Subject: A robot to carry shop goods to hotel rooms

We build vending cabinets for hotels. Guests now want their order at the door without meeting staff, so we need a self-driving indoor delivery robot that fetches goods from our cabinet and returns to our charging dock. We expect to sell 300 a year.

It needs two closed, locked compartments, one for 10 kg and one for 5 kg, with at least 30 litres together. Guests should reach in between 350 and 950 mm above the floor and confirm on a touch screen. It should look white and friendly.

Lifts and corridors are tight. Please stay within 450 mm in length and width, 1200 mm in height and 50 kg without goods, and let it turn on the spot in a 480 mm circle.

It drives at 0.7 m/s over carpet and tiles, on ramps of 5 degrees in any direction, over sills of 20 mm and lift gaps of 40 mm. It must stop within 400 mm, also down a ramp, and stay put there if the power fails. Loaded and with its wheels held, it shouldn't fall when tilted 15 degrees in any direction. A touch across the front at shin height must stop it, and staff need an emergency stop.

One charge must last 4.5 hours. The dock charges 24 V lithium batteries with 6 A through two contacts, 110 mm above the floor and 60 mm apart between centres. Its infrared beacon sits midway between them, 140 mm up.

Parts and labour should stay below USD 4,000 a robot, and all tooling below USD 60,000. We can't pay for injection moulds for anything longer than 250 mm. Two people assemble the robots with hand tools.

---

**What 62 kg on a hotel ramp asks**

I plan for 47 kg empty, so 62 kg or 608 N loaded.

- Climbing 5°: 608 × sin 5° = 53 N, plus about 12 N of rolling drag. On 139 mm tyres that is 2.3 N m a wheel.
- Stopping at 0.9 m/s² with 50 ms of delay: 0.035 + 0.7²/1.8 = 0.31 m. Down the ramp it acts as 1.75 m/s², or 109 N: 3.8 N m a wheel for under a second.
- Tilting: in the narrowest sector, over a front caster, the robot has an estimated 91 mm to lean on, so 15° needs a centre of mass below 91/tan 15° = 340 mm. Without ballast the empty centre would lie at an estimated 275 mm and the loaded one at 345. So a steel plate of 2.4 kg hangs under the chassis, 72 mm up. It brings the empty centre to (44.6 × 275 + 2.4 × 72)/47 = 265 mm and, with goods 80 mm above their floors, the loaded one to (47 × 265 + 10 × 449 + 5 × 756)/62 = 334 mm.

**A round tower that turns about its own middle**

| Question | Taken | Rejected, and why |
|---|---|---|
| Drive | two wheels on the midline, four casters | axle 100 mm ahead: a 398 mm body sweeps 598 mm, over the 480 allowed |
| Wheel mounting | each wheel sprung by itself | fixed axle: a hollow under one tyre leaves it hanging between casters |
| Compartments | stacked | side by side: even a 450 mm body leaves about 190 mm each; stacked, the mouths are 224 mm wide |
| Doors | curved, sliding round the body | hinged: a 254 mm leaf swings out at the guest |

The body is 398 mm across the bumper and 436 across its foam. Laser-cut decks on pillars carry it, so each storey is built on a bench. The heavier load goes below. The two upper decks are aluminium 5052, the lower ones steel.

**Grip without lifting the casters**

Each wheel is a bought hub servo: 3 N m rated, 9 peak, 580°/s. That covers climbing and stopping, and 0.7 m/s needs 577°/s. It saves a gearbox and its assembly.

A milled 6061 carrier slides 12 mm up or down on two 10 mm posts. Its spring gives about 1.9 N/mm × 32 mm = 61 N. With the unsprung weight each tyre carries about 102 N; at a friction of 0.7 the pair grips with 143 N, against the 109 N of a downhill stop.

The wheel's centre lies 48 mm outside the posts. If one wheel carries the whole robot, each post sees 608 × 0.048/2 = 14.6 N m. Two ball bushings 46 mm apart turn this into 317 N each, of 550 N static.

The casters stand 60 mm each side of the middle and hold (608 − 204) × 0.06 = 24.2 N m in roll. A 5° cross slope asks 17.7, and goods 60 mm off centre add 8.8. So a rubber buffer inside each spring takes over after 3 mm of wheel rise.

A 50 mm roller runs 5 mm above the floor at each end. The front one meets a sill before the casters and lifts the nose.

**Doors that lock themselves**

A 3 mm ABS door runs between container and shell in grooved acetal rails. It turns 96° and clears the mouth. A worm gearmotor drives it through 20 teeth on a 160-tooth pitch: 0.3 × 8 × 0.85 = 2 N m, or 11.6 N at the door. The front door's 0.35 kg drags with about 1 N; the rest is for the seals. The worm can't be driven back, so it is the lock. A low apron trails each door and fills the slot along the sill when it is open.

**A bumper that feels 1 mm and survives a wall**

The ABS bumper rides on a flat 15 mm 6061 carrier, with 20 mm of foam bonded round its front. Two springs hold it out with 13 N, and two switches open after 1 mm. At 1.5 mm it meets two rubber buffers on the front pillars. A full-speed hit has ½ × 62 × 0.7² = 15.2 J. It lands far below the centre of mass, so part of that pitches the body. I estimate that 8.6 J stay in the bumper: its foam takes at least 0.6, and the buffers 8, at 3500 N and 6.3 mm of crush, of 6.5 available. That is close for an estimate: a wall test must confirm it, or the stroke must grow.

**Seeing through a slot**

The laser scanner looks out of an 18 mm slot, 115 mm ahead of the axis. The neck behind it hides 88° and leaves 272°. Five fall sensors look down from the slot's mouth, and a sonar faces forward.

**Covers without large moulds**

The 250 mm limit and the tooling budget rule out injection for the large covers. They are vacuum-formed as front and rear halves; the longest injected piece is the screen pod, about 200 mm.

| Pieces | Material | Process |
|---|---|---|
| Bumper, skirts, bands, body shell, hood, rear shell | ABS | thermoformed, routed |
| Face | PC | thermoformed, routed |
| Screen pod, ears, bow tie, shell blocks | ABS | small injection moulds |
| Eyes, light windows | PC | small injection moulds |
| Containers | HDPE | rotomoulded, routed |
| Doors, neck, seam and crown strips | ABS | laser-cut, hot-bent |
| Deck covers, side lap strips | ABS | laser-cut |
| Chassis plate, three lower decks, rear panel | S235 | laser-cut, decks bent, powder-coated |
| Middle and top deck | 5052-H32 | laser-cut, top deck bent |
| Axle beams, ballast plate, battery tray, brackets, display plate | S235 | laser-cut, tray and brackets bent, zinc-plated |
| Pillars | free-cutting steel; upper eight 6061 | turned |
| Guide posts | hardened shaft steel | sawn, turned |
| Wheel carriers; bumper carrier | 6061-T6 | milled; laser-cut, milled |
| Rails; door sectors | acetal | routed; laser-cut |
| Door pinions | brass | turned, hobbed |
| Wheel and bumper buffers | NBR | sawn from tube |
| Bumper foam | soft foam | cut from sheet, bonded |

Half covers come off their tools horizontally, so flares and rolled edges aren't undercuts. A flat on the rear shell's crown seats the stop button. One shell block serves ten places, and both doors use the same motor, pinion and sector.

**Power and leads**

At 89 W, 4.5 h take 401 Wh. A 16 Ah battery would hold only 24 × 16 = 384, and less with age, so this one has 24 Ah or 576 Wh. Its 35 cells of type 21700 lie six wide, three high and two long. That makes 130 × 65 × 142 mm, in a case of 136 × 70 × 160 between wheel carriers that stand 148 mm apart. The dock fills it in a good 4 h. Motor leads leave through the hollow axles, are tied to the axle beams and have a free bow for the wheel's travel. The loom climbs through grommets in the neck and beside the pillars. Battery, servo driver, scanner, computers, screen and sensors are bought.

**Built upward, serviced from front and back**

Posts, casters, ballast and wheels go on the chassis plate first, then bumper and battery; the base deck closes them in and loads the springs. Skirts and bands go on with the body floor; each storey follows with its rails, door and container, and the upper covers come last. Two people can do this with hand tools, but for the guide posts and dowels: 0.03 mm over their holes, they need a press, so the chassis plate must come with them fitted. Later, the front skirt comes off after two side screws, and the battery slides out behind once the rear panel and one bracket are off.

**Check against the brief**

| Target | Verdict |
|---|---|
| 450 × 450 × 1200 mm | met: 413 × 436 × 1104, with the bumper's foam and the stop button on the crown |
| 50 kg empty | met: 47 kg; cameras would add an estimated 0.3 |
| 480 mm turning circle | met: 438, set by the bumper's foam; the screen pod's corners sweep about 430 |
| 30 L; 10 and 5 kg; locked | met: 20.4 + 13.7 L; worm-locked |
| Reach 350 to 950 mm | met: 395 to 630 and 694 to 846 |
| Touch screen; white, friendly | met: 7 inch; the look is for guests to judge |
| 0.7 m/s, 5° ramps | met by calculation on tiles; on carpet the rated torque leaves 6/0.0695 − 53 = 33 N for drag uphill, to be measured; across a ramp, off-centre goods make it lean an estimated 4°, to be tested |
| 20 mm sills, 40 mm gaps | to be tested |
| Stop in 400 mm | met by calculation: 310, under power; down a ramp the same braking would need a friction of 0.53, and the body begins to nod at an estimated 2.0 m/s², little above that stop's 1.75; goods 60 mm forward lower this to about 1.6, so downhill it must brake at 0.7 m/s², in 0.035 + 0.7²/1.4 = 0.385 m, to be tested |
| Hold without power | met: brakes 7 N m, needed 53 N × 0.0695 m = 3.7 |
| 15° tilt | missed with goods off centre: centred, an estimated atan(91/334) = 15.2° in a narrow sector over a front caster, and atan(91/337) = 15.1° with cameras in the head; goods 60 mm toward that caster leave 91 − 15 × 60/62 = 76.5 mm, or 12.9°. A wider caster stance has to be worked out; to be tested |
| Touch stops it | met from ahead: an upright leg meets the foam, 42 to 106 mm up, before the skirt, and switches open after 1 mm; glancing touches near the sides to be tested |
| Emergency stop | met: it stands on the crown of the head, where a slap presses down and doesn't tip the robot; on the rear panel it would be only 170 mm up |
| Fetching from the cabinet | not shown: the buyer must give the outlet's height and reach, and the way from there into the containers has to be designed |
| 4.5 h; dock | run time met by calculation: an aged battery gives 24 × 24 × 0.8 = 461 Wh, against 89 × 4.5 = 401; with an estimated 6 W for cameras it is 95 × 4.5 = 428, a thin margin to be tested; contacts and receiver at the given places |
| USD 4,000; tooling 60,000 | not costed; formed covers, laser-cut decks, hub motors and shared parts serve it; quotes must settle both sums before release |

Weak spots:

- Below about 0.3 m/s, or 15° and more off square, the wheels may stick at a 20 mm sill. So the drive program takes sills square and above that speed. If the robot sticks, it calls staff, and backs off to retry only once it can see that the way behind is clear.
- At that sill at full speed, a bushing sees an estimated 545 of its 550 N, which leaves nothing for shock. So larger bushings or a lower speed at sills must be worked out, and this must be tested.
- If power fails on the way down a ramp, brakes of 2.5 N m a wheel would need about 800 mm, rolling drag not counted. So each wheel has a 3.5 N m brake: (7/0.0695 − 53)/62 = 0.77 m/s², or 0.32 m, and with 50 ms of delay 0.036 + 0.743²/1.54 = 0.39 m. That must be tested, also empty and with goods forward, when the body may nod.
- Nothing senses obstacles above the slot, and in a turn the pod's corners pass outside the bumper's shell, only 4 mm inside its foam. Overhangs are marked on the map, but people and loose things there, or behind a backing robot, go unseen: that need is missed. Depth cameras in the hood and rear shell must watch that space, the pod's corners and, whenever the robot backs, the 88° that the neck hides. Their number, places and angles have to be worked out, and whether the navigation computer can take them.
- The buffers are stiff, so the bumper has its 20 mm of foam; 26 would use up the 450 mm of width. The drive program also slows the robot, by scanner and sonar, before it meets a person; a force test on a dummy shin must set the speed near people.
- A hand caught in a door when the power fails can't be freed: that need is missed. Each door needs a manual release, keyed for staff. How it parts the door from its worm, and where its lock sits without opening a way to the goods, has to be worked out.

**It can still trap a hand, back into someone or tip over**

The model that follows has neither the cameras nor the door release nor the wider caster stance. All three must come before it is released.

design.py (build123d, millimetres) builds the pieces and their assembly, and ends with product, the parts list, where each made piece names the folder of its shop programs. Its other words: bodies: what moves as one, the first standing still; joins: how the copies of a body hold; joints: a tree, each at 0 in the pose drawn; stops: copies that meet at the end of a range; couples: gears, screws, belts and cables; rolls: how it runs on the floor; springs: their two ends; cables: drawn only; order: each copy with the way it comes from, and how far; show: about six seconds of the product at work; along: threaded on before the wire is fixed; bends: pressed aside as the other moves; carries: the load of its use; yearly: how many are made in a year; spec: the ratings, loads, sizes and flows of such a product; drives: what moves each axis; tools: tool points with their payload. Part 1 of 4:

FILE: design.py
"""Hotel delivery robot: a differential-drive base under two locked containers. The front is -y."""

import functools
import math

from build123d import *


# Skin. Angles round the body count from the front toward +x.
HEIGHT = 1078
WALL = 3
SEAM = 0.5  # each cover stops this short of its seam
BASE_R, BUMPER_R, HEAD_R = 187, 199, 181
BUMPER_Z, FLARE_Z, SKIRT_Z = 40, 110, 130
SLOT_Z0, SLOT_Z1 = 228, 246  # laser slot
BAND_Z, NECKLINE_Z = 302, 708  # seams
DOME_Z = HEIGHT - HEAD_R
CURL, CURL_ANGLE = 7, 50  # the rolled-in edges of the slot
FLARE_FILLET = 8
SONAR_Z, SONAR_D, SONAR_HOLE, PROBE_D = 166, 26, 22, 16
BEZEL_T, BEZEL_D, BEZEL_L, BEZEL_BORE = 2, SONAR_HOLE - 0.1, 12, PROBE_D + 0.1
LIGHT_ANGLE, LIGHT_Z, LIGHT_L, LIGHT_H, LIGHT_R = 52, 266, 116, 20, 5.5
LIGHT_OPENING = (LIGHT_L, -LIGHT_H / 2, LIGHT_H / 2, LIGHT_R)
LIGHT_FLANGE_T = 1.8
HATCH_Z0, HATCH_Z1, JAMB_Y, JAMB_R, JAMB_FILLET, HATCH_FILLET = 386, 643, -125, 178.5, 20, 5
OPENING_W, OPENING_R = 254, 10
FRONT_OPENING = (OPENING_W, 395, 637)  # openings: width, lower and upper edge, corner radius
REAR_OPENING = (OPENING_W, 694, 856)
PANEL_NOTCH = (160, BUMPER_Z - 12, 204)  # the rear panel comes out through it
GRILLE_W, GRILLE_SLOT, GRILLE_Z, GRILLE_PITCH, GRILLE_SLOTS = 64, 4, 910, 9, 5
GRILLE = [(GRILLE_W, z, z + GRILLE_SLOT) for z in range(GRILLE_Z, GRILLE_Z + GRILLE_SLOTS * GRILLE_PITCH, GRILLE_PITCH)]
BOW_Z, BOW_PROUD, BOW_WALL, BOW_PEG_X, BOW_PEG_D = 671, 8, 2, 36, 3
BOW_WING = [(15, 8), (60, 22), (66, 0), (60, -22), (15, -8)]
KNOT_W, KNOT_H, KNOT_PROUD = 28, 14, 1.5
BOW_FILLET = 0.6  # in the corners of the hollow back; a larger one would sink the rim
POD_Y, POD_Z, POD_TILT = -188.5, 805, 2  # square on, it stays behind the fully pressed bumper; its corners sweep a radius of 215, which the route keeps clear
POD_W, POD_H, POD_R, POD_DEPTH, POD_WALL, POD_BROW, POD_RIB = 198, 120, 9, 56, 2.5, 26, 1.4
SCREEN_W, SCREEN_H, SCREEN_UP = 156, 95, 2  # it clears the active area of a 7 inch 1280 x 800 panel, 150.8 x 94.2
DISPLAY = (165, 105, 8.5)  # 7 inch module with touch glass and squeezed gasket
POD_BOSSES = [(x, y) for x in (-88, 88) for y in (-36, 36)]
POD_WINDOW = (184, 751, 862, 6)
LEDGE_Z, LEDGE_SLOPE = 898, 3
ARCH_Y, ARCH_LEAN, ARCH_FILLET, RIM_FILLET = -57, 11, 24, 8
FACE_Y, FACE_Z, FACE_R, FACE_WALL, FACE_GAP, FACE_TILT = -13, 901, 146, 2, 1.5, 41
GLUE, PEG_PLAY, ROOT_FILLET = 0.1, 0.2, 0.8
FACE_WINDOW_R, FACE_WINDOW_Z = 124, 920
EYE_X, EYE_Z, EYE_D, EYE_T, EYE_STEM_D, EYE_STEM_DOWN = 47.5, 1008, 40, 1.5, 8, 5
MIC_Z, MIC_W, MIC_H = 1050, 60, 3
MIC_SLOT = (MIC_W, MIC_Z - MIC_H / 2, MIC_Z + MIC_H / 2)
EAR_Z, EAR_D, EAR_X, EAR_WALL = 899, 62, 191, 2.2
BUTTON_D, BUTTON_TILT, BUTTON_SINK = 22, 12, 1.3  # the stop button stands on a flat of the crown, behind the seam

# Chassis
CHASSIS_Z, CHASSIS_T, CHASSIS_R, CHASSIS_BACK = 82, 10, 176, 160
CHASSIS_TOP = CHASSIS_Z + CHASSIS_T
CHASSIS_FRONT, CHASSIS_CORNER, CHASSIS_TIP_R = 155, 160, 6  # flats that leave the bumper's blocks their stroke
PLATE_T = 4
BASE_DECK_Z, FLOOR_Z, LOWER_DECK_Z, MID_DECK_Z, TOP_DECK_Z = 201, 250, 342, 659, 885
BASE_DECK_TOP, FLOOR_TOP, LOWER_DECK_TOP = BASE_DECK_Z + PLATE_T, FLOOR_Z + PLATE_T, LOWER_DECK_Z + PLATE_T
MID_DECK_TOP, TOP_DECK_TOP = MID_DECK_Z + PLATE_T, TOP_DECK_Z + PLATE_T
DECK_R, TOP_DECK_R = 175, 173
TAB_W, TAB_L, TAB_HOLE = 14, 30, 22  # from the deck's far face
TOP_TAB_L = 21
FRONT_TABS, REAR_TABS, BACK_TAB = (-84, 84), (-96, 96), 180
LUG_ANGLES, LUG_W = (-148, -120, 120, 148), 22
LUG_TAP, PANEL_TAP, SWITCH_TAP, CONTACT_TAP, SECTOR_TAP = (3, 9, 11), (4, 10, 13), (3, 8, 10), (4, 11, 14), (3, 7.8, 8.6)  # size, thread, drilled depth
PILLAR_TAP, POST_TAP, CLAMP_TAP, SHOULDER_TAP, END_CHAMFER = (6, 16, 20), (5, 14, 17), (5, 16, 19), (6, 17, 20), 0.5
PILLAR_D, PILLAR_SEAT, SPIGOT_PLAY, SPIGOT_L = 16, 9, 0.2, 3  # a spigot at each end places a pillar in its plates
WASHER_D, WASHER_T = 12, 1.6
CLEAR = {3: 3.4, 4: 4.5, 5: 5.5, 6: 6.6}
PITCH = {3: 0.5, 4: 0.7, 5: 0.8, 6: 1}
CSK = 2.24  # countersunk head, in diameters


def square(x, y, cx=0, cy=0):
    return [(cx + i * x, cy + j * y) for i in (1, -1) for j in (-1, 1)]


def polar(r, angle):
    return r * math.sin(math.radians(angle)), -r * math.cos(math.radians(angle))


NECK_Y, NECK_R, NECK_T, NECK_HALF, NECK_H = 45, 109, 2, 179.8, FLOOR_Z - BASE_DECK_TOP - 0.2
BASE_PILLARS, NECK_PILLARS = square(110, 90), square(71, 71, 0, NECK_Y)
BAY_PILLARS, LOWER_PILLARS, UPPER_PILLARS = square(136, 71), square(139, 50), square(139, 28)
FRONT_WAY, REAR_WAY, LOOM_WAY = (0, -40), (0, 120), (-144, 0)
WAY_D, LOOM_D, GROMMET_T = 44, 28, 2
COVER_R, COVER_T = 179, 3
FRONT_COVER_POSTS, REAR_COVER_POSTS = [(-75, -135), (75, -135)], [(side * x, y) for x, y in ((125, -103), (150, 25), (115, 120)) for side in (-1, 1)]
BLOCK_W, BLOCK_L, BLOCK_H, BLOCK_HOLE, BLOCK_WALL = 26, 23, 10, 16, 2
# The front skirt's blocks slide over and under the base deck, and the band's rest on the body floor: two side screws free either cover.
SKIRT_BLOCKS, SKIRT_KEEPERS, BAND_BLOCKS, BUMPER_BLOCKS = (-30, 30), (-12, 12), (-14, 14), (-55, -14, 14, 55)
COVER_PLAY = 0.3

# Drive wheels and suspension
TYRE_D, TYRE_W, TRACK, RIM_R = 139, 45, 280, 54
AXLE_Z = TYRE_D / 2
AXLE_D, AXLE_FLATS, AXLE_BORE = 15, 12, 7.5
HUB_BEARING = (32, 9)  # 6002: outside diameter and width
HUB_BEARING_XS = (-19, 9)
BRAKE_X, BRAKE_R, BRAKE_L, DISC_T, CAP_WALL = 21.5, 40, 17, 3, 2  # the brake lies under a cap on the hub's outer face
TRAVEL = 12
WHEEL_NOTCH, LEG_NOTCH = (113, 76), (66, 25)
LEAD_NOTCH, LEAD_NOTCH_AT = (34, 58), (53, 17)  # a hub motor's lead rises into it with the wheel
MOTOR_WAYS, MOTOR_WAY_D = [(88, 76), (-88, 76)], 18
CARRIER_X, CARRIER_T, CARRIER_W, CARRIER_Z, CARRIER_H, LEG_W, LEG_GAP = 92, 36, 116, 108, 76, 44, 1
CARRIER_TOP = CARRIER_Z + CARRIER_H
SADDLE_W, SADDLE_DEPTH = 64, 18  # between the bushes' towers; it clears the screws under the base deck
SADDLE_Z = CARRIER_TOP - SADDLE_DEPTH
LEG_Z = AXLE_Z - AXLE_FLATS / 2 + LEG_GAP
BEAM_T, BEAM_W, CLAMP_W, CLAMP_HOLES = 10, 30, 76, square(10, 15)
BEAM_L, TIE_HOLE = 56, (-46, 0)  # inward from the carrier's middle; the hole takes the cable tie of the motor's lead
AXLE_SLOT = AXLE_D + 0.1
BUMP_PADS, BUMP_PAD_D = square(12, 31.5), 12
BUMP_PAD_H = CHASSIS_Z - TRAVEL - (AXLE_Z - AXLE_FLATS / 2)
POST_Y, POST_D, POST_GRIP = 44, 10, 0.03
POST_SEAT, POST_WAY_D = POST_D - POST_GRIP, POST_D + 2
POSTS = square(CARRIER_X, POST_Y)
BUSH_D, BUSH_L, BUSH_LEAD = 19, 29, 0.3  # ball bushing LM10UU; two stand far apart on each post, and take the wheel's tilting moment as radial loads
BUSH_SUNK = 1  # the lower one lies behind the face that lands on the rebound stop
BUSH_SEAT = BUSH_D + 2 * GLUE  # the bond cures with the carrier on its posts, and takes up the error of their pitch
STOP_D, STOP_BORE = 26, 9.7
STOP_T = CARRIER_Z - TRAVEL - CHASSIS_TOP
SPRING_POCKET = (25, 15)
SEAT_D, SEAT_T, SEAT_PILOT, SEAT_PIP, SEAT_HOLE, SEAT_LEAD = 26, 2, (19.5, 6), (7.8, 3), 8, 1
SPRING_Z, SEAT_Z = SADDLE_Z - SPRING_POCKET[1], BASE_DECK_Z - SEAT_T
# 61 N a spring, and 38 at full droop: the casters keep over half of the weight, which holds the body level in a stop, and the tyres grip with 140 N.
SPRING = dict(wire=2, outer=24, active_coils=8, free_length=80, fitted_length=SEAT_Z - SPRING_Z)
# A rubber buffer, 80 Shore A, stands inside each spring. It meets the spring's seat as the wheel rises, and holds the body up when it leans
WHEEL_BUFFER_D, WHEEL_BUFFER_BORE, WHEEL_BUFFER_GAP = 16, 3, 3  # the bore lets the air out of its seat
WHEEL_BUFFER_GRIP, WHEEL_BUFFER_SUNK, WHEEL_BUFFER_LEAD = 0.5, 10, 0.5
WHEEL_BUFFER_SEAT, WHEEL_BUFFER_Z = WHEEL_BUFFER_D - WHEEL_BUFFER_GRIP, SPRING_Z - WHEEL_BUFFER_SUNK
WHEEL_BUFFER_L = SEAT_Z - SEAT_PILOT[1] - WHEEL_BUFFER_GAP - WHEEL_BUFFER_Z
CASTERS, CASTER_HOLES = square(60, 124), square(22, 22)
CASTER_D, CASTER_W, CASTER_TRAIL, CASTER_PLATE_T = 63, 22, 20, 3
# The anti-tip rollers run clear of a level floor. They lead the casters up a step, and catch the body at 5 degrees of pitch, when the wheels have drooped 9.
ROLLER_Y, ROLLER_D, ROLLER_W, ROLLER_LIFT, ROLLER_PLATE, ROLLER_HOLES = 163, 50, 18, 5, (40, 44, 2.5), square(15, 17)
ROLLER_Z = ROLLER_LIFT + ROLLER_D / 2
TONGUE = (44, 44)
BALLAST, BALLAST_HOLES = (56, 270, 20), square(15, 50)  # 2.4 kg; it hangs between the casters, clear of their swivelling wheels
BALLAST_Z = CHASSIS_Z - BALLAST[2]

# Bumper and fall sensors
BUMP = 8
BUMPER_GAP, BUMPER_TOP = 14, SKIRT_Z + SEAM - 3  # an end swings back 12 when the bumper rocks; its top edge runs 3 under the skirt
FOAM_T, FOAM_Z0, FOAM_Z1, FOAM_HALF = 20, 42, 106, 85  # on the upright part of the bumper, below its flare
ARC_Z, ARC_T, ARC_R0, ARC_R1, ARC_ANGLE = 95, 15, 174, BUMPER_R - WALL - 0.5, 60  # the shell's flare rests on the arc's upper edge, which sets its height
ARC_TOP = ARC_Z + ARC_T
# Two rubber buffers, 80 Shore A, sit on the front pillars. They take the 8 J of a collision at full speed in 6.3 of crush, at 3500 N.
BUFFERS, BUFFER_D, BUFFER_BORE, BUFFER_H, BUFFER_GAP = [(x, y) for x, y in BASE_PILLARS if y < 0], 45, PILLAR_D - 0.5, 17, 1.5
CHORD_Y = BUFFERS[0][1] - BUFFER_D / 2 - BUFFER_GAP
NOTCH_Y, NOTCH_W, NOTCH_R = -155, 156, 5  # the guides stand in it
GUIDE_X, GUIDE_W, GUIDE_L, GUIDE_H, GUIDE_Z, GUIDE_D = 52, 40, 48, 30, ARC_Z + ARC_T / 2, 8
GUIDE_SLOT, SHOULDER_SEAT = (GUIDE_D + 3, GUIDE_D + 0.15), (GUIDE_D + 0.1, 4)
GUIDE_HOLES, GUIDE_DOWELS = [(-13, 32), (13, 32)], [(-13, 14), (13, 14)]
DOWEL_D, DOWEL_L, DOWEL_DEPTH, DOWEL_FIT = 6, 20, 12, 0.03
DOWEL_SEAT, DOWEL_SLIP = DOWEL_D - DOWEL_FIT, DOWEL_D + DOWEL_FIT
POCKET_X, POCKET = 38, (SHOULDER_SEAT[0], 10)
BUMPER_SPRING = dict(wire=0.7, outer=7.6, active_coils=8, free_length=25, fitted_length=POCKET[1] + BUMP)  # 6.5 N each
# The switches ride on the carrier, and a striker pin holds each one closed. It opens when the bumper has gone 1, before the buffer is met.
SWITCH, SWITCH_Y, SWITCH_AT = (27.8, 15.9, 10.3), 9, (96, -133)  # V-size microswitch
SWITCH_HOLES, SWITCH_H = [(-11.1, SWITCH_Y - 5.15), (11.1, SWITCH_Y + 5.15)], SWITCH[2]
STRIKER_Y, STRIKER_L, LEVER_T = -139, 30, 0.3
# The fall sensors hang at the mouth of the laser slot, where a beam of 34 degrees would clear both lips. They see the floor 365 ahead of the casters.
FALL_R, FALL_Z, FALL_DIP, FALL_HOLE_X, FALL_LENS_D, FALL_NOTCH = 166, 253.5, 40, 14, 4, (40, 157)  # the notch: width, radius at its root
FALL_ANGLES = {"front": 0, "left": 45, "right": -45, "left rear": 135, "right rear": -135}
FALL_HOLES = [(-FALL_HOLE_X, 0), (FALL_HOLE_X, 0)]
MOUNT_T, MOUNT_W, MOUNT_LEG, MOUNT_HOLES = 2, 36, 16, [(-8, 11), (8, 11)]
MOUNT_Z = FLOOR_Z - MOUNT_T

# Battery, rear panel and electronics
BATTERY = (136, 160, 70)  # 35 cells 21700, six wide, three high and two long
BATTERY_PLUG, BATTERY_PLUG_AT, PLUG_PITCH = (16, 16, 8), (-46, 140), 7.2  # XT60, at x and z
CHARGE_PLUG, CHARGE_PLUG_AT = (10, 8, 5), (-46, 120)  # XT30
STRAP, STRAP_AT = (20, 20, 36), (46, 128)
TRAY_T, TRAY_H = 1.5, 22
PAD, PAD_X, PAD_FITTED = (16, 150, 3), 45, 2  # foam, squeezed by a third
BATTERY_Z = CHASSIS_TOP + TRAY_T + PAD_FITTED
BRACKET_T, BRACKET_W, BRACKET_FOOT, BRACKET_LIP = 2, 60, 22, 20
BRACKET_HOLES = square(18, BATTERY[1] / 2 + 14)
PANEL_W, PANEL_Z0, PANEL_T = 154, 70, 3
PANEL_EDGE_XS, PANEL_TAB_XS = (-60, 60), (-69, 69)
MAIN_SWITCH, CHARGE_SOCKET, DOCK_EYE = (-43, 170, 22), (43, 170, 16), (0, 140, 12)  # x, z, thread
CONTACT_Z, CONTACT_X, CONTACT, CONTACT_HOLE_X = 110, 30, (46, 22, 3), 14
INSULATOR, TERMINAL_L, TERMINAL_FLATS, TERMINAL_SEAT, TERMINAL_WAY_D = (116, 30, 28), 40, 7, 8.2, 14
DRIVER_Y, DRIVER, DRIVER_EAR = 34, (150, 97, 31), 10
DRIVER_HOLES = square(70.5, 36)
SCANNER_Y, SCANNER_D, SCANNER_H, SCANNER_BASE_H, SCANNER_WAY_D = -115, 76, 41, 21, 14
SCANNER_HOLES = square(20, 20)
SPACER_H, BOARD_T, BOARD_HOLE, BOARD_CORNER = 10, 1.6, 3.2, 3
BOARD_Z = FLOOR_TOP + SPACER_H
POWER_AT, POWER_BOARD = (0, 42), (136, 92)
BASE_AT, BASE_BOARD = (0, -108), (148, 72)
BOARD_INSET = 5
POWER_SOCKETS = {"battery": (-38, 34), "motors": (12, 34), "dock": (35, 36), "socket": (50, 36), "pack": (56, -7), "stop": (58, -22),
                 "head": (-40, -38), "brake": (-20, -39), "base": (0, -39), "computer": (40, -38), "sense": (52, -38)}
FUSE_PEG = (-33, 15, 2.4)  # x, y, diameter
SOCKET_PITCH, SOCKET_ROW = 14.5, 30
BASE_SOCKETS = {name: ((k - 4) * SOCKET_PITCH, row * SOCKET_ROW) for row, names in (
    (1, ("dock eye", "right fall", "right bumper", "sonar", "power", "front fall", "left bumper", "left fall", "can")),
    (-1, ("right light", "rear motor", "rear shut", "rear open", "front shut", "front open", "front motor", "serial", "left light"))) for k, name in enumerate(names)}
BASE_SOCKETS |= {"right rear fall": (-64, -3), "left rear fall": (64, 1), "signals": (43, 17)}
COMPUTER_AT, COMPUTER, COMPUTER_HOLES = (118, 0), (70, 96, 32), square(26, 53)
TABLET_AT, TABLET = (-10, -10), (110, 76)
SPEAKER_AT, SPEAKER, SPEAKER_HOLES = (0, 138), (70, 30, 40), [(-41, 0), (41, 0)]
ANTENNA_AT, ANTENNA_THREAD = (-28, 72), 6
DISPLAY_WAY, DISPLAY_WAY_D = (0, -112), 20

# Containers and sliding doors
BIN_W, BIN_R, BIN_FILLET = 256, 168, 12
LOWER_BIN, UPPER_BIN = (366, 649), (673, 865)
MOUTH_W, MOUTH_R = 226, 14
# A sill steps down inward, from the shell over the door's apron to the mouth's seal, so that what is spilt runs into the container.
SILL_STEP, SEAL_T, SEAL_GRIP, LIP_T, LIP_PRESS, WIPER_HALF, WIPER_FOOT = 1, 1, 6, 0.8, 0.3, 46, 5
LOWER_MOUTH, UPPER_MOUTH = ((MOUTH_W, sill - 2 * SILL_STEP - SEAL_T, top, MOUTH_R) for sill, top in ((FRONT_OPENING[1], 631), (REAR_OPENING[1], 847)))
RIB_X, RIB_W, RIB_L, BIN_NUTS = 60, 30, 200, square(60, 87)
BIN_FEET, BIN_FOOT_D = square(60, 65), 25
RIVET_NUT_D, RIVET_NUT_FLANGE, RIVET_NUT_L, RIVET_NUT_THREAD = 6, 1, 13, 10
DOOR_R, DOOR_T, DOOR_HALF, DOOR_SWING, DOOR_PLAY = 171, 3, 53, 96, 0.3
DOOR_END_PLAY = 1  # over the door: the cut's tolerance, and its growth at 40 C
DRIVE_ANGLE = DOOR_SWING / 2
RAIL_R0, RAIL_R1, RAIL_T, GROOVE_DEPTH, GROOVE_LEAD = 161, 177, 8, 5, 0.6
GROOVE_HALF = DOOR_HALF + DOOR_SWING
RAIL_HALF = GROOVE_HALF + 3
RAIL_HOLE_R, RAIL_HOLE_ANGLES, RAIL_CBORE = 166, range(-147, 148, 42), (6, 3.5)
FRONT_DOOR_FOOT = RAIL_T - GROOVE_DEPTH  # from the deck that carries the door's drive
REAR_DOOR_FOOT = FRONT_DOOR_FOOT + DOOR_END_PLAY
FRONT_DOOR_H, REAR_DOOR_H = (h - FRONT_DOOR_FOOT - REAR_DOOR_FOOT for h in (MID_DECK_Z - LOWER_DECK_TOP, TOP_DECK_Z - MID_DECK_TOP))
FRONT_APRON_H, REAR_APRON_H = (sill - SILL_STEP - deck - FRONT_DOOR_FOOT for sill, deck in ((FRONT_OPENING[1], LOWER_DECK_TOP), (REAR_OPENING[1], MID_DECK_TOP)))
FRONT_APRON, REAR_APRON = (FRONT_DOOR_FOOT, FRONT_APRON_H), (REAR_DOOR_FOOT + REAR_DOOR_H - REAR_APRON_H, REAR_APRON_H)  # foot and height; the rear door hangs from its drive
MODULE, RING_TEETH, PINION_TEETH, PRESSURE_ANGLE, BACKLASH = 2, 160, 20, 20, 0.5
DOOR_RATIO = RING_TEETH / PINION_TEETH
PINION_R = MODULE * (RING_TEETH - PINION_TEETH) / 2
SECTOR_Z, SECTOR_T, SECTOR_SCREWS = 9, 8, (-45, 0, 45)
PINION_Z, PINION_HUB_D, SET_SCREW_Z = 2.5, 16, 3.25
SHAFT_D, SHAFT_FLAT, SHAFT_L = 6, 2.5, 20
GEARMOTOR_HOLES = [(x, y) for x in (-9, 9) for y in (-9, 24)]  # 370 worm gearbox, 18 x 33
SENSOR_R, SENSOR_HOLE_X, SENSOR_WAY_D = 149, 11, 12  # the way passes a 3-pin JST XH plug
SECTOR_LAND = DOOR_HALF - 0.75  # the middle of the plain land at each end of the sector, which a sensor faces when the door is shut or open
SENSOR_ANGLES = (-SECTOR_LAND, DOOR_SWING + SECTOR_LAND)

# Strips behind the seams
STRIP_T, STRIP_H, STRIP_HALF = 1.5, 24, 93
STRIP_R = HEAD_R - WALL - GLUE - STRIP_T
LAP_T, LAP_W, BODY_LAP, HOOD_LAP, CROWN_HALF = 1, 18, (348, 695), (721, 874), 86

LOW = (Align.CENTER, Align.CENTER, Align.MIN)
HIGH = (Align.CENTER, Align.CENTER, Align.MAX)
FRONT = Plane.XZ  # sketches seen from the front; its normal is -y


def sin(a):
    return math.sin(math.radians(a))


def cos(a):
    return math.cos(math.radians(a))


def tan(a):
    return math.tan(math.radians(a))


def body_r(z):
    """Outside radius of the tapered body."""
    return BASE_R - (BASE_R - HEAD_R) * (z - BAND_Z) / (NECKLINE_Z - BAND_Z)


def radial(r, angle, z):
    """A place on a round wall, its z pointing outward and its y up."""
    return Rot(0, 0, angle) * Pos(0, -r, z) * Rot(90, 0, 0)


def around(r, angle, z=0):
    """An upright place at that radius, its -y pointing outward."""
    return Rot(0, 0, angle) * Pos(0, -r, z)


def moved(place, points):
    return [tuple((place * Pos(*p)).position)[:2] for p in points]


def block_holes(places):
    return [xy for p in places for xy in moved(p, [(0, BLOCK_HOLE)])]


def board_holes(size):
    return square(size[0] / 2 - BOARD_INSET, size[1] / 2 - BOARD_INSET)


def drill(d, points):
    """Round holes in the sketch in hand."""
    with Locations(*points):
        Circle(d / 2, mode=Mode.SUBTRACT)


def bore(d, depth, places, tip=False):
    """Holes that run along -z of each place, in the part in hand; tip: they end in the drill's point."""
    with Locations(*places):
        Cylinder(d / 2, depth, align=HIGH, mode=Mode.SUBTRACT)
    if tip:
        with Locations(*[p * Pos(0, 0, -depth) for p in places]):
            Cone(0, d / 2, d / 2 / tan(59), align=HIGH, mode=Mode.SUBTRACT)


def tapped(d, thread, depth, places):
    bore(d, thread, places)
    bore(d - PITCH[d], depth, places, tip=True)


def countersunk(d, depth, places):
    bore(CLEAR[d], depth, places)
    with Locations(*[p * Pos(0, 0, 0.5) for p in places]):
        Cone(d / 2, CSK * d / 2 + 0.5, (CSK - 1) * d / 2 + 0.5, align=HIGH, mode=Mode.SUBTRACT)


def outline(points, radii=None, plane=Plane.XY):
    """A polygon with the corners that radii names, by number, rounded."""
    with BuildSketch(plane) as sketch:
        with BuildLine():
            Polyline(*points, close=True)
        make_face()
        for k, r in (radii or {}).items():
            fillet(sketch.vertices().sort_by_distance((*points[k], 0))[0], r)
    return sketch.sketch


def shifted(points, by):
    """An open polyline moved to its left by that distance."""
    ways = [(Vector(b) - Vector(a)).normalized() for a, b in zip(points, points[1:])]
    sides = [Vector(-w.Y, w.X) for w in ways]
    pairs = zip([sides[0], *sides], [*sides, sides[-1]])
    return [tuple(Vector(p) + (m + n) * (by / (1 + m.dot(n))))[:2] for p, (m, n) in zip(points, pairs)]


def ring_sector(r0, r1, half, z=0):
    """A piece of a ring, centred on the front."""
    with BuildSketch(Plane.XY.offset(z)) as sketch:
        with BuildLine():
            for r in (r0, r1):
                ThreePointArc(polar(r, -half), polar(r, 0), polar(r, half))
            for a in (-half, half):
                Line(polar(r0, a), polar(r1, a))
        make_face()
    return sketch.sketch


# ---- The skin. Each *_form(inset) is the solid inside a cover's outer face, less inset; with WALL it is the forming tool's face.

def turned_form(points, radii, inset):
    line = shifted(points, inset)
    with BuildPart() as form:
        revolve(outline([*line, (0, line[-1][1]), (0, line[0][1])], {k: abs(r - inset) for k, r in radii.items()}, FRONT), Axis.Z)
    return form.part


def curl(z, way):
    """Corner and end of an edge that rolls in and reaches z, going up (1) or down (-1)."""
    corner = z - way * CURL * (sin(CURL_ANGLE) - tan(CURL_ANGLE / 2))
    return [(BASE_R, corner), (BASE_R - 24 * sin(CURL_ANGLE), corner + way * 24 * cos(CURL_ANGLE))]


@functools.cache
def bumper_form(inset):
    return turned_form([(BUMPER_R, BUMPER_Z - 20), (BUMPER_R, FLARE_Z), (2 * BASE_R - BUMPER_R, 2 * SKIRT_Z - FLARE_Z)], {1: FLARE_FILLET}, inset)


@functools.cache
def front_skirt_form(inset):
    return turned_form([(BASE_R, SKIRT_Z - 20), *curl(SLOT_Z0, 1)], {1: CURL}, inset)


@functools.cache
def rear_skirt_form(inset):
    points = [(BUMPER_R, BUMPER_Z - 20), (BUMPER_R, FLARE_Z), (BASE_R, SKIRT_Z), *curl(SLOT_Z0, 1)]
    return turned_form(points, {1: FLARE_FILLET, 2: -FLARE_FILLET, 3: CURL}, inset)


@functools.cache
def band_form(inset):
    return turned_form([*curl(SLOT_Z1, -1)[::-1], (BASE_R, BAND_Z + 20)], {1: CURL}, inset)


@functools.cache
def head_form(inset, tapered=False):
    """The dome on its cylinder; tapered: with the body below."""
    r, low = HEAD_R - inset, BAND_Z - 20 if tapered else NECKLINE_Z - 20
    side = [(body_r(low) - inset, low), (r, NECKLINE_Z)] if tapered else [(r, low)]
    with BuildPart() as form:
        with BuildSketch(Plane.YZ):
            with BuildLine():
                Polyline((0, DOME_Z + r), (0, low), *side, (r, DOME_Z))
                CenterArc((0, DOME_Z), r, 0, 90)
            make_face()
        revolve(axis=Axis.Z)
    return form.part


@functools.cache
def rear_form(inset):
    """The head on the tapered body, with a flat on its crown for the stop button."""
    with BuildPart() as form:
        add(Rot(0, 0, 180) * head_form(inset, True))  # the line where its surface closes lies in front, clear of the flat
        with Locations(BUTTON * Pos(0, 0, -inset)):
            Box(60, 60, 20, align=LOW, mode=Mode.SUBTRACT)
    return form.part


@functools.cache
def taper_form(inset):
    low, high = BAND_Z - 20, NECKLINE_Z + 20
    with BuildPart() as form:
        with Locations((0, 0, low)):
            Cone(body_r(low) - inset, body_r(high) - inset, high - low, align=LOW)
    return form.part


HATCH_SILL, HATCH_LINTEL = HATCH_Z0 + body_r(HATCH_Z0) - JAMB_R, HATCH_Z1 - body_r(HATCH_Z1) + JAMB_R  # where the bevels end


@functools.cache
def body_form(inset):
    """The tapered body, with the bevelled recess of the hatch."""
    reach = 16
    section = shifted([(JAMB_R + reach, HATCH_SILL - reach), (JAMB_R, HATCH_SILL), (JAMB_R, HATCH_LINTEL), (JAMB_R + reach, HATCH_LINTEL + reach)], inset)
    with BuildPart() as pocket:
        revolve(outline(section, plane=FRONT), Axis.Z)
        split(bisect_by=FRONT.offset(-JAMB_Y - inset))
        jambs = pocket.faces().filter_by(GeomType.PLANE).edges()
        fillet([e for e in jambs if e.geom_type != GeomType.LINE], JAMB_FILLET + inset)
    with BuildPart() as form:
        add(taper_form(inset))
        add(pocket.part, mode=Mode.SUBTRACT)
        fillet(form.faces().sort_by(SortBy.AREA)[-1].inner_wires()[0].edges(), HATCH_FILLET - inset)
    return form.part


def notch_line(by):
    """Ledge and arch seen from the side, moved into the head by that distance."""
    corner = (ARCH_Y, LEDGE_Z + (HEAD_R + ARCH_Y) * tan(LEDGE_SLOPE))
    ledge = (corner[0] - 160 * cos(LEDGE_SLOPE), corner[1] - 160 * sin(LEDGE_SLOPE))
    arch = (corner[0] + 200 * sin(ARCH_LEAN), corner[1] + 200 * cos(ARCH_LEAN))
    return shifted([ledge, corner, arch], -by)


@functools.cache
def hood_form(inset):
    """The head with the arch and ledge cut back, and the ball that carries the face."""
    ledge, corner, arch = notch_line(inset)
    with BuildPart() as form:
        add(head_form(inset))
        extrude(outline([ledge, corner, arch, (ledge[0], arch[1])], {1: ARCH_FILLET + inset}, Plane.YZ), BUMPER_R, both=True, mode=Mode.SUBTRACT)
        fillet([e for e in form.edges(Select.LAST) if sum(e in f.edges() for f in form.faces() if f.geom_type == GeomType.SPHERE) == 1 and e.center().Y < -5], RIM_FILLET - inset)
        with Locations((0, FACE_Y, FACE_Z)):
            Sphere(FACE_R - FACE_WALL - GLUE - inset, rotation=(0, 0, 90))
    return form.part


def half_cover(outer, inner, z0, z1, side, gap=SEAM):
    """The wall between two forms, from z0 to z1: the front half (-1) or the rear half (1)."""
    add(outer)
    add(inner, mode=Mode.SUBTRACT)
    with Locations((0, side * (gap + BUMPER_R), z0)):
        Box(3 * BUMPER_R, 2 * BUMPER_R, z1 - z0, align=LOW, mode=Mode.INTERSECT)


def opening(w, z0, z1, r=OPENING_R):
    with BuildSketch(FRONT, mode=Mode.PRIVATE) as sketch:
        with Locations((0, (z0 + z1) / 2)):
            RectangleRounded(w, z1 - z0, r) if 2 * r < z1 - z0 else SlotOverall(w, z1 - z0)
    return sketch.sketch


def window(size, side):
    """A routed opening in the front (-1) or rear (1) of the part in hand."""
    extrude(opening(*size), -side * (BUMPER_R + 10), mode=Mode.SUBTRACT)


SKIRT_SCREW_Z, BAND_SCREW_Z, SHELL_SCREW_Z = BASE_DECK_TOP - TAB_HOLE, FLOOR_Z + TAB_HOLE, LOWER_DECK_TOP - TAB_HOLE
FRONT_SKIRT_SCREWS = [radial(BASE_R, a, SKIRT_SCREW_Z) for a in FRONT_TABS]
REAR_SKIRT_SCREWS = [radial(BASE_R, a, SKIRT_SCREW_Z) for a in REAR_TABS]
LUG_SCREWS = [radial(BUMPER_R, a, CHASSIS_Z + CHASSIS_T / 2) for a in LUG_ANGLES]
FRONT_BAND_SCREWS = [radial(BASE_R, a, BAND_SCREW_Z) for a in FRONT_TABS]
REAR_BAND_SCREWS = [radial(BASE_R, a, BAND_SCREW_Z) for a in (*REAR_TABS, BACK_TAB)]
FRONT_SHELL_SCREWS = [radial(body_r(SHELL_SCREW_Z), a, SHELL_SCREW_Z) for a in FRONT_TABS]
REAR_SHELL_SCREWS = [radial(body_r(SHELL_SCREW_Z), a, SHELL_SCREW_Z) for a in (*REAR_TABS, BACK_TAB)]
CROWN_SCREW = radial(HEAD_R, BACK_TAB, DOME_Z)
EARS = [radial(EAR_X, a, EAR_Z) for a in (90, -90)]
EAR_HOLE_X = round(HEAD_R * cos(FRONT_TABS[1]))
EAR_SCREWS = [ear * Pos(x, 0, 0) for ear in EARS for x in (-EAR_HOLE_X, EAR_HOLE_X)]
LIGHTS = [Rot(0, 0, a) * Pos(0, 0, LIGHT_Z) for a in (LIGHT_ANGLE, -LIGHT_ANGLE)]
BUTTON = Pos(0, 0, DOME_Z) * Rot(-BUTTON_TILT, 0, 0) * Pos(0, 0, HEAD_R - BUTTON_SINK)
POD = Pos(0, POD_Y, POD_Z) * Rot(90 - POD_TILT, 0, 0)
FACE = Pos(0, FACE_Y, FACE_Z) * Rot(90 - FACE_TILT, 0, 0)
EYE_Y = -math.sqrt(FACE_R**2 - EYE_X**2 - (EYE_Z - FACE_Z) ** 2)
EYES = [Plane((x, FACE_Y + EYE_Y, EYE_Z), (-EYE_Y, x, 0), (x, EYE_Y, EYE_Z - FACE_Z)).location for x in (EYE_X, -EYE_X)]
EYE_HOLES = [FACE.inverse() * eye * Pos(0, -EYE_STEM_DOWN, 1) for eye in EYES]
BOW_PEGS = [Pos(x, -math.sqrt(body_r(BOW_Z) ** 2 - x**2), BOW_Z) * Rot(90, 0, 0) for x in (-BOW_PEG_X, BOW_PEG_X)]


def make_bumper():
    with BuildPart() as part:
        half_cover(bumper_form(0), bumper_form(WALL), BUMPER_Z, BUMPER_TOP, -1, BUMPER_GAP)
    return part.part


def make_bumper_foam():  # a strip of sheet, bonded round the bumper
    with BuildPart() as part:
        extrude(ring_sector(BUMPER_R + GLUE, BUMPER_R + FOAM_T, FOAM_HALF, FOAM_Z0), FOAM_Z1 - FOAM_Z0, dir=(0, 0, 1))
    return part.part


def make_front_skirt():
    with BuildPart() as part:
        half_cover(front_skirt_form(0), front_skirt_form(WALL), SKIRT_Z + SEAM, SLOT_Z0, -1)
        bore(SONAR_HOLE, 10, [radial(BASE_R + 1, 0, SONAR_Z)])
        countersunk(3, 5, FRONT_SKIRT_SCREWS)
    return part.part


def make_rear_skirt():
    with BuildPart() as part:
        half_cover(rear_skirt_form(0), rear_skirt_form(WALL), BUMPER_Z, SLOT_Z0, 1)
        window(PANEL_NOTCH, 1)
        countersunk(3, 5, REAR_SKIRT_SCREWS + LUG_SCREWS)
    return part.part


def make_front_band():
    with BuildPart() as part:
        half_cover(band_form(0), band_form(WALL), SLOT_Z1, BAND_Z - SEAM, -1)
        for light in LIGHTS:
            extrude(light * opening(*LIGHT_OPENING), BUMPER_R, mode=Mode.SUBTRACT)
        countersunk(3, 5, FRONT_BAND_SCREWS)
    return part.part


def make_rear_band():
    with BuildPart() as part:
        half_cover(band_form(0), band_form(WALL), SLOT_Z1, BAND_Z - SEAM, 1)
        countersunk(3, 5, REAR_BAND_SCREWS)
    return part.part


def make_body_shell():
    with BuildPart() as part:
        half_cover(body_form(0), body_form(WALL), BAND_Z + SEAM, NECKLINE_Z - SEAM, -1)
        window(FRONT_OPENING, -1)
        bore(BOW_PEG_D + PEG_PLAY, 8, [peg * Pos(0, 0, 2) for peg in BOW_PEGS])
        countersunk(3, 5, FRONT_SHELL_SCREWS)
    return part.part


def face_window():
    with BuildSketch(FRONT) as sketch:
        with Locations((0, FACE_Z)):
            Circle(FACE_WINDOW_R)
        split(bisect_by=Plane.XZ.offset(-FACE_WINDOW_Z), keep=Keep.BOTTOM)
        fillet(sketch.vertices(), OPENING_R)
    return sketch.sketch


def make_hood():
    with BuildPart() as part:
        half_cover(hood_form(0), hood_form(WALL), NECKLINE_Z + SEAM, HEIGHT + 1, -1)
        window(POD_WINDOW, -1)
        extrude(face_window(), BUMPER_R, mode=Mode.SUBTRACT)
        window(MIC_SLOT, -1)
        bore(CLEAR[3], 20, EAR_SCREWS)
    return part.part


def make_rear_shell():
    with BuildPart() as part:
        half_cover(rear_form(0), rear_form(WALL), BAND_Z + SEAM, HEIGHT + 1, 1)
        for size in (REAR_OPENING, *GRILLE):
            window(size, 1)
        bore(BUTTON_D + 0.3, WALL + 2, [BUTTON * Pos(0, 0, 1)])
        countersunk(3, 5, [*REAR_SHELL_SCREWS, CROWN_SCREW])
        bore(CLEAR[3], 20, EAR_SCREWS)
    return part.part


def make_seam_strip():  # bonded behind the seam of body shell and hood
    with BuildPart() as part:
        extrude(ring_sector(STRIP_R, STRIP_R + STRIP_T, STRIP_HALF), STRIP_H / 2, both=True)
    return part.part


def lap_r(outside):
    """Where the edges of a flat lap strip meet a cover of that outside radius."""
    return round(math.sqrt((outside - WALL) ** 2 - (LAP_W / 2) ** 2) - GLUE / 2, 2)


def lap_strip(z0, z1):
    """It is bonded into the front cover, and the rear shell laps over it."""
    with BuildPart() as part:
        Box(LAP_W, z1 - z0, LAP_T, align=HIGH)
    return part.part


def make_body_strip():
    return lap_strip(*BODY_LAP)


def make_hood_strip():
    return lap_strip(*HOOD_LAP)


def make_crown_strip():  # keeps spills off the boards in the head
    with BuildPart() as part:
        extrude(ring_sector(lap_r(HEAD_R) - LAP_T, lap_r(HEAD_R), CROWN_HALF), LAP_W / 2, both=True)
    return part.part


def face_rim():
    """The face's edge seen along its own axis: it follows the ledge and the arch, a gap away."""
    ledge, corner, arch = notch_line(-FACE_GAP)
    with BuildPart() as lune:
        extrude(outline([ledge, corner, arch, (ledge[0], arch[1])], {1: ARCH_FILLET - FACE_GAP}, Plane.YZ), BUMPER_R, both=True)
        with Locations((0, FACE_Y, FACE_Z)):
            Sphere(FACE_R - FACE_WALL, rotation=(0, 0, 90), mode=Mode.INTERSECT)
    rim = lune.faces().filter_by(GeomType.SPHERE).sort_by(SortBy.AREA)[-1].outer_wire()
    with BuildSketch() as sketch:
        with BuildLine():
            Spline(*[tuple((FACE.inverse() * Pos(rim @ (k / 96))).position)[:2] for k in range(96)], periodic=True)
        make_face()
    return sketch.sketch


def make_face_cover():
    rim = face_rim()
    with BuildPart() as part:
        Sphere(FACE_R, rotation=(0, 0, 90))
        Sphere(FACE_R - FACE_WALL, rotation=(0, 0, 90), mode=Mode.SUBTRACT)
        extrude(rim, FACE_R + 1, dir=(0, 0, 1), mode=Mode.INTERSECT)
        bore(EYE_STEM_D + PEG_PLAY, 6, EYE_HOLES)
    return part.part


def eye_ball(lift):
    return Pos(0, 0, -FACE_R) * Rot(90, 0, 0) * Rot(0, 0, -90) * Solid.make_sphere(FACE_R + lift)


def pupil():
    with BuildSketch(Plane.XY.offset(-5)) as sketch:
        with BuildLine(mode=Mode.PRIVATE) as brow:
            CenterArc((0, -EYE_STEM_DOWN), 9, 15, 150)
        SlotArc(brow.edge(), 7)
    return sketch.sketch


def make_eye():
    """An opal lens with a smiling pupil cut out, lit through its stem."""
    with BuildPart() as part:
        Cylinder(EYE_D / 2, 10)
        add(eye_ball(GLUE + EYE_T), mode=Mode.INTERSECT)
        add(eye_ball(GLUE), mode=Mode.SUBTRACT)
        extrude(pupil(), 10, mode=Mode.SUBTRACT)
        with Locations((0, -EYE_STEM_DOWN, 0.5)):
            Cone(EYE_STEM_D / 2 - 0.1, EYE_STEM_D / 2, 9.5, align=HIGH)
        with Locations((0, -EYE_STEM_DOWN, -9)):
            Cone(2.6, 2.52, 9, align=LOW, mode=Mode.SUBTRACT)  # takes a 5 mm LED
    return part.part


def roots(part, z, r):
    """The edges where bosses of about that radius stand on the level z."""
    return part.edges().filter_by(GeomType.CIRCLE).filter_by(lambda e: abs(e.arc_center.Z - z) < 0.01 and abs(e.radius - r) < 0.1)


def ear_form(inset):
    with BuildPart() as form:
        with Locations((0, 0, -inset)):
            Cone(EAR_D / 2 - inset + 0.5, EAR_D / 2 - inset - 0.5, 20, rotation=(0, 0, -90), align=HIGH)
        fillet(form.edges().sort_by(Axis.Z)[-1], 5 - inset)
    return form.part


def ear_seat(lift):
    return EARS[0].inverse() * head_form(-lift)


def make_ear():
    holes = [Pos(x, 0, 0) for x in (-EAR_HOLE_X, EAR_HOLE_X)]
    with BuildPart() as part:
        add(ear_form(0))
        add(ear_form(EAR_WALL), mode=Mode.SUBTRACT)
        with Locations(*[h * Pos(0, 0, -1) for h in holes]):
            Cone(3.7, 4, 16, rotation=(0, 0, -90), align=HIGH)
        fillet(roots(part, -EAR_WALL, 4), ROOT_FILLET)
        add(ear_seat(0), mode=Mode.SUBTRACT)
        countersunk(3, EAR_WALL, holes)
        with Locations(*[h * Pos(0, 0, -EAR_WALL) for h in holes]):
            Cone(CLEAR[3] / 2 + 0.2, CLEAR[3] / 2, 14, align=HIGH, mode=Mode.SUBTRACT)
    return part.part


def pod_form(inset):
    with BuildPart() as form:
        for z, grow, brow in ((0, 0, 0), (-POD_DEPTH, 2, POD_BROW)):
            with BuildSketch(Plane.XY.offset(z - inset)):
                with Locations((0, brow / 2 + inset * 0.15)):
                    RectangleRounded(POD_W + 2 * (grow - inset), POD_H + brow + 2 * grow - 1.7 * inset, POD_R + grow - inset)
        loft(ruled=True)
        fillet(form.faces().sort_by(Axis.Z)[-1].edges(), 3.5 - inset)
    return form.part


def pod_seat(lift):
    return POD.inverse() * head_form(-lift)


def screen_window():
    with BuildPart() as cut:
        with BuildSketch(Plane.XY.offset(-POD_WALL)):
            with Locations((0, SCREEN_UP)):
                RectangleRounded(SCREEN_W, SCREEN_H, 1.5)
        extrude(amount=POD_WALL + 1, taper=-10)
    return cut.part

def make_screen_pod():
    bosses = [Pos(x, y, -POD_WALL - DISPLAY[2]) * Rot(180, 0, 0) for x, y in POD_BOSSES]
    with BuildPart() as part:
        add(pod_form(0))
        add(pod_form(POD_WALL), mode=Mode.SUBTRACT)
        add(pod_seat(GLUE), mode=Mode.SUBTRACT)
        add(screen_window(), mode=Mode.SUBTRACT)
        with Locations(*bosses):
            Cone(3.15, 3, DISPLAY[2] + 0.5, align=HIGH)
        fillet(roots(part, -POD_WALL, 3.15), ROOT_FILLET)
        bore(2.3, DISPLAY[2] + 0.6, bosses)
        with BuildSketch(Plane.XY.offset(-POD_WALL)):  # ribs that place the display
            with Locations((0, SCREEN_UP)):
                with GridLocations(DISPLAY[0] + POD_RIB + 0.4, 0, 2, 1):
                    Rectangle(POD_RIB, 30)
                with GridLocations(100, DISPLAY[1] + POD_RIB + 0.4, 2, 2):
                    Rectangle(30, POD_RIB)
        extrude(amount=-2.5)
    return part.part


def bow_outline(inset):
    points = [*BOW_WING[::-1], *[(-x, z) for x, z in BOW_WING]]
    points = shifted([points[-1], *points, points[0]], inset)[1:-1]
    radii = {k + half: r for half in (0, len(BOW_WING)) for k, r in enumerate((30 + inset, 6 - inset, 40 - inset, 6 - inset, 30 + inset))}
    return outline(points, radii, FRONT.offset(HEAD_R - 20))


def bow_seat(lift):
    return Pos(0, 0, -BOW_Z) * taper_form(-lift)


def bow_form(inset, corner=0):
    """Wings and knot; corner: the radius between their fronts and their sides."""
    with BuildPart() as knot:
        with BuildSketch(FRONT.offset(HEAD_R + 2)):
            RectangleRounded(KNOT_W - 2 * inset, KNOT_H - 2 * inset, 4 - inset)
        extrude(amount=BOW_PROUD + 5, taper=3)
        add(bow_seat(BOW_PROUD + KNOT_PROUD - inset), mode=Mode.INTERSECT)
        if corner:
            fillet(knot.faces().sort_by(Axis.Y)[0].edges(), corner)
    with BuildPart() as form:
        extrude(bow_outline(inset), 35, taper=1)
        add(bow_seat(BOW_PROUD - inset), mode=Mode.INTERSECT)
        if corner:
            fillet(form.faces().filter_by(GeomType.CONE).sort_by(SortBy.AREA)[-1].edges(), corner)
        add(knot.part)
    return form.part


def make_bow_tie():
    with BuildPart() as part:
        add(bow_form(0))
        add(bow_form(BOW_WALL, BOW_FILLET), mode=Mode.SUBTRACT)
        add(bow_seat(GLUE), mode=Mode.SUBTRACT)
        with Locations(*[Pos(0, 0, -BOW_Z) * peg * Pos(0, 0, BOW_PROUD - 1) for peg in BOW_PEGS]):
            Cone(BOW_PEG_D / 2 - 0.1, BOW_PEG_D / 2, BOW_PROUD + 1.4, align=HIGH)
    return part.part


def light_step(grow, r0, r1):
    """A curved slab between two radii, its outline that of the light's window, grown."""
    with BuildPart() as slab:
        with BuildSketch(FRONT.offset(BASE_R - 20)):
            RectangleRounded(LIGHT_L + 2 * grow, LIGHT_H + 2 * grow, LIGHT_R + grow)
        extrude(amount=25, taper=1)
        extrude(ring_sector(r0, r1, 30), LIGHT_H, both=True, mode=Mode.INTERSECT)
    return slab.part


def make_light_window():
    inner = BASE_R - WALL - GLUE
    with BuildPart() as part:
        add(light_step(0, inner - 1, BASE_R))
        add(light_step(3, inner - LIGHT_FLANGE_T, inner))  # flange
        add(light_step(-2, inner - 3, BASE_R - 2), mode=Mode.SUBTRACT)
    return part.part


def make_sonar_bezel():
    with BuildPart() as part:
        Cylinder(SONAR_D / 2, BEZEL_T, align=LOW)
        chamfer(part.edges().sort_by(Axis.Z)[-1], BEZEL_T / 2)
        Cylinder(BEZEL_D / 2, BEZEL_L, align=HIGH)
        chamfer(part.edges().sort_by(Axis.Z)[0], END_CHAMFER)
        Cylinder(BEZEL_BORE / 2, 40, mode=Mode.SUBTRACT)
    return part.part


def cover_half(side):
    """The floor of the laser slot parts at the scanner: the front piece (-1) slides out on its posts and frees it, the rear piece (1) stays."""
    with BuildSketch() as sketch:
        Circle(COVER_R)
        drill(SCANNER_D + 2, [(0, SCANNER_Y)])
        with Locations((0, SCANNER_Y + side * (SEAM + COVER_R))):
            Rectangle(3 * COVER_R, 2 * COVER_R, mode=Mode.INTERSECT)
    return sketch.sketch


def make_front_deck_cover():
    with BuildPart() as part:
        with BuildSketch():
            add(cover_half(-1))
            drill(CLEAR[3], FRONT_COVER_POSTS)
        extrude(amount=COVER_T)
    return part.part


def make_rear_deck_cover():
    with BuildPart() as part:
        with BuildSketch():
            add(cover_half(1))
            drill(2 * (NECK_R + NECK_T) + 1, [(0, NECK_Y)])
            drill(CLEAR[3], REAR_COVER_POSTS)
        extrude(amount=COVER_T)
    return part.part


def make_neck():  # hides pillars and loom in the slot
    with BuildPart() as part:
        extrude(ring_sector(NECK_R, NECK_R + NECK_T, NECK_HALF), NECK_H, dir=(0, 0, 1))
    return part.part


def block_form(inset, lift=0):
    with BuildPart() as form:
        with BuildSketch(Plane.XY.offset(inset)) as plan:
            with Locations((0, BASE_R - WALL)):
                Circle(BASE_R - WALL - inset)
            with Locations((0, -5)):
                Rectangle(BLOCK_W - 2 * inset, BLOCK_L + 5 - inset, align=(Align.CENTER, Align.MIN), mode=Mode.INTERSECT)
            fillet(plan.vertices(), 3.5 - inset)
        extrude(amount=BLOCK_H - inset + lift, taper=-0.5 if inset else 0.5)
        if inset:
            fillet(form.edges().group_by(Axis.Z)[0], ROOT_FILLET)
    return form.part


def make_shell_block():  # a tray, bonded into a cover, that bears on a plate; the bumper's are screwed to it
    with BuildPart() as part:
        add(block_form(0))
        add(block_form(BLOCK_WALL, 1), mode=Mode.SUBTRACT)
        bore(CLEAR[4], BLOCK_H, [Pos(0, BLOCK_HOLE, BLOCK_H / 2)])
    return part.part


# ---- Frame. None of it shows outside.

def tab(face_r, angle, z, length, way, aside=0):
    """A tab bent up (1) or down (-1) from the rim of a deck whose far face is at z; its outside lies at face_r."""
    t = PLATE_T
    root = face_r - 2 * t - 6
    points = [(-root, z), (-face_r, z), (-face_r, z + way * length), (t - face_r, z + way * length), (t - face_r, z + way * t), (-root, z + way * t)]
    extrude(outline(points, {1: 2 * t, 4: t}, Plane(Rot(0, 0, angle) * Pos(aside, 0, 0) * Plane.YZ.location)), TAB_W / 2, both=True)


def tab_r(inside):
    """Where a tab's corners touch a cover of that inside radius."""
    return round(math.sqrt(inside**2 - (TAB_W / 2) ** 2) - 0.01, 2)


def noses(r, angles):
    """Flat lugs on the rim of the deck in hand, which back a cover's wall at radius r."""
    with Locations(*[around(r - COVER_PLAY, a) for a in angles]):
        RectangleRounded(TAB_W, TAB_L, 2, align=(Align.CENTER, Align.MIN))


SIDES, OVER = (Rot(0, 0, 0), Rot(0, 0, 180)), Rot(0, 180, 0)
ROLLERS = [side * Pos(0, -ROLLER_Y, 0) for side in SIDES]
FALLS = [around(FALL_R, a, FALL_Z) * Rot(FALL_DIP - 90, 0, 0) for a in FALL_ANGLES.values()]
MOUNTS = [around(FALL_R - (FALL_Z - MOUNT_Z) * tan(FALL_DIP), a, MOUNT_Z) for a in FALL_ANGLES.values()]
GUIDES = [Pos(x, NOTCH_Y + BUMP, CHASSIS_TOP) for x in (GUIDE_X, -GUIDE_X)]
BLOCK_R = BASE_R - WALL - GLUE
SKIRT_BLOCK_AT = [around(BLOCK_R, a, BASE_DECK_TOP) for a in SKIRT_BLOCKS] + [around(BLOCK_R, a, BASE_DECK_Z - COVER_PLAY) * OVER for a in SKIRT_KEEPERS]
BAND_BLOCK_AT = [around(BLOCK_R, a, FLOOR_TOP) for a in BAND_BLOCKS]
BUMPER_BLOCK_AT = [around(BUMPER_R - WALL - GLUE, a, ARC_Z) * OVER for a in BUMPER_BLOCKS]  # under the carrier, screwed from below
LUG_HOLES = [p * Pos(0, 0, tab_r(BUMPER_R - WALL) - BUMPER_R) for p in LUG_SCREWS]
PANEL_EDGE = [Pos(x, CHASSIS_BACK, CHASSIS_Z + CHASSIS_T / 2) * Rot(-90, 0, 0) for x in PANEL_EDGE_XS]
PANEL_TABS = [Pos(x, CHASSIS_BACK, SKIRT_SCREW_Z) * Rot(-90, 0, 0) for x in PANEL_TAB_XS]
FRONT_DRIVE, REAR_DRIVE = Pos(0, 0, LOWER_DECK_TOP), Pos(0, 0, TOP_DECK_Z) * Rot(180, 0, 0)
DRIVES = (FRONT_DRIVE, REAR_DRIVE)
RAILS = [FRONT_DRIVE, Pos(0, 0, MID_DECK_Z) * OVER, Pos(0, 0, MID_DECK_TOP) * SIDES[1], REAR_DRIVE]
RAIL_HOLES = [polar(RAIL_HOLE_R, a) for a in RAIL_HOLE_ANGLES]
GEARMOTOR = around(PINION_R, DRIVE_ANGLE)
SENSORS = [around(SENSOR_R, a) for a in SENSOR_ANGLES]
SENSOR_HOLES = [(-SENSOR_HOLE_X, 0), (SENSOR_HOLE_X, 0)]


def make_chassis_plate():
    with BuildPart() as part:
        with BuildSketch(Plane.XY.offset(CHASSIS_Z)) as plan:
            Circle(CHASSIS_R)
            with Locations(around(CHASSIS_BACK, BACK_TAB), around(CHASSIS_FRONT, 0), around(CHASSIS_CORNER, BUMPER_BLOCKS[0]), around(CHASSIS_CORNER, BUMPER_BLOCKS[-1])):
                Rectangle(2 * CHASSIS_R, 30, align=(Align.CENTER, Align.MAX), mode=Mode.SUBTRACT)
            with Locations(*[around(tab_r(BUMPER_R - WALL), a) for a in LUG_ANGLES]):
                with Locations((0, 15)):
                    RectangleRounded(LUG_W, 30, (LUG_W - TAB_W) / 2)
            with Locations(*ROLLERS):
                RectangleRounded(*TONGUE, 6)
            for x, y in (WHEEL_NOTCH, LEG_NOTCH):
                with Locations((x + 60, 0), (-x - 60, 0)):
                    RectangleRounded(120, 2 * y, 5 if x == WHEEL_NOTCH[0] else 3, mode=Mode.SUBTRACT)
            with Locations(*[(side * LEAD_NOTCH_AT[0], LEAD_NOTCH_AT[1]) for side in (1, -1)]):
                RectangleRounded(*LEAD_NOTCH, 4, mode=Mode.SUBTRACT)
            fillet([plan.vertices().sort_by_distance((side * CHASSIS_R, -WHEEL_NOTCH[1], 0))[0] for side in (1, -1)], CHASSIS_TIP_R)
            drill(MOTOR_WAY_D, MOTOR_WAYS)
            drill(PILLAR_SEAT, BASE_PILLARS)
            drill(POST_SEAT, POSTS)
            drill(DOWEL_SEAT, [xy for g in GUIDES for xy in moved(g, GUIDE_DOWELS)])
            drill(5, [(x + u, y + v) for x, y in CASTERS for u, v in CASTER_HOLES] + BALLAST_HOLES)
            drill(4, BRACKET_HOLES + [xy for g in GUIDES for xy in moved(g, GUIDE_HOLES)] + [xy for r in ROLLERS for xy in moved(r, ROLLER_HOLES)])
        extrude(amount=CHASSIS_T)
        tapped(*LUG_TAP, LUG_HOLES)
        tapped(*PANEL_TAP, PANEL_EDGE)
    return part.part


def make_base_deck():
    r = tab_r(BASE_R - WALL)
    with BuildPart() as part:
        with BuildSketch(Plane.XY.offset(BASE_DECK_Z)):
            Circle(DECK_R)
            with Locations((0, CHASSIS_BACK - 3 * PLATE_T)):
                Rectangle(2 * DECK_R, 30, align=(Align.CENTER, Align.MIN), mode=Mode.SUBTRACT)
            noses(r, SKIRT_BLOCKS + SKIRT_KEEPERS)
            drill(WAY_D, [FRONT_WAY, REAR_WAY])
            drill(SCANNER_WAY_D, [(0, SCANNER_Y)])
            drill(PILLAR_SEAT, BASE_PILLARS + NECK_PILLARS)
            drill(SEAT_HOLE, [(CARRIER_X, 0), (-CARRIER_X, 0)])
            drill(CLEAR[5], POSTS)
            drill(CLEAR[3], moved(Pos(0, SCANNER_Y), SCANNER_HOLES) + FRONT_COVER_POSTS)
            drill(4, moved(Pos(0, DRIVER_Y), DRIVER_HOLES))
            drill(3, REAR_COVER_POSTS)
        extrude(amount=PLATE_T)
        for a in FRONT_TABS + REAR_TABS:
            tab(r, a, BASE_DECK_TOP, TAB_L, -1)
        for x in PANEL_TAB_XS:
            tab(CHASSIS_BACK, BACK_TAB, BASE_DECK_TOP, TAB_L, -1, x)
        bore(3, WALL + PLATE_T + 1, FRONT_SKIRT_SCREWS + REAR_SKIRT_SCREWS)
        bore(4, PLATE_T, PANEL_TABS)
    return part.part
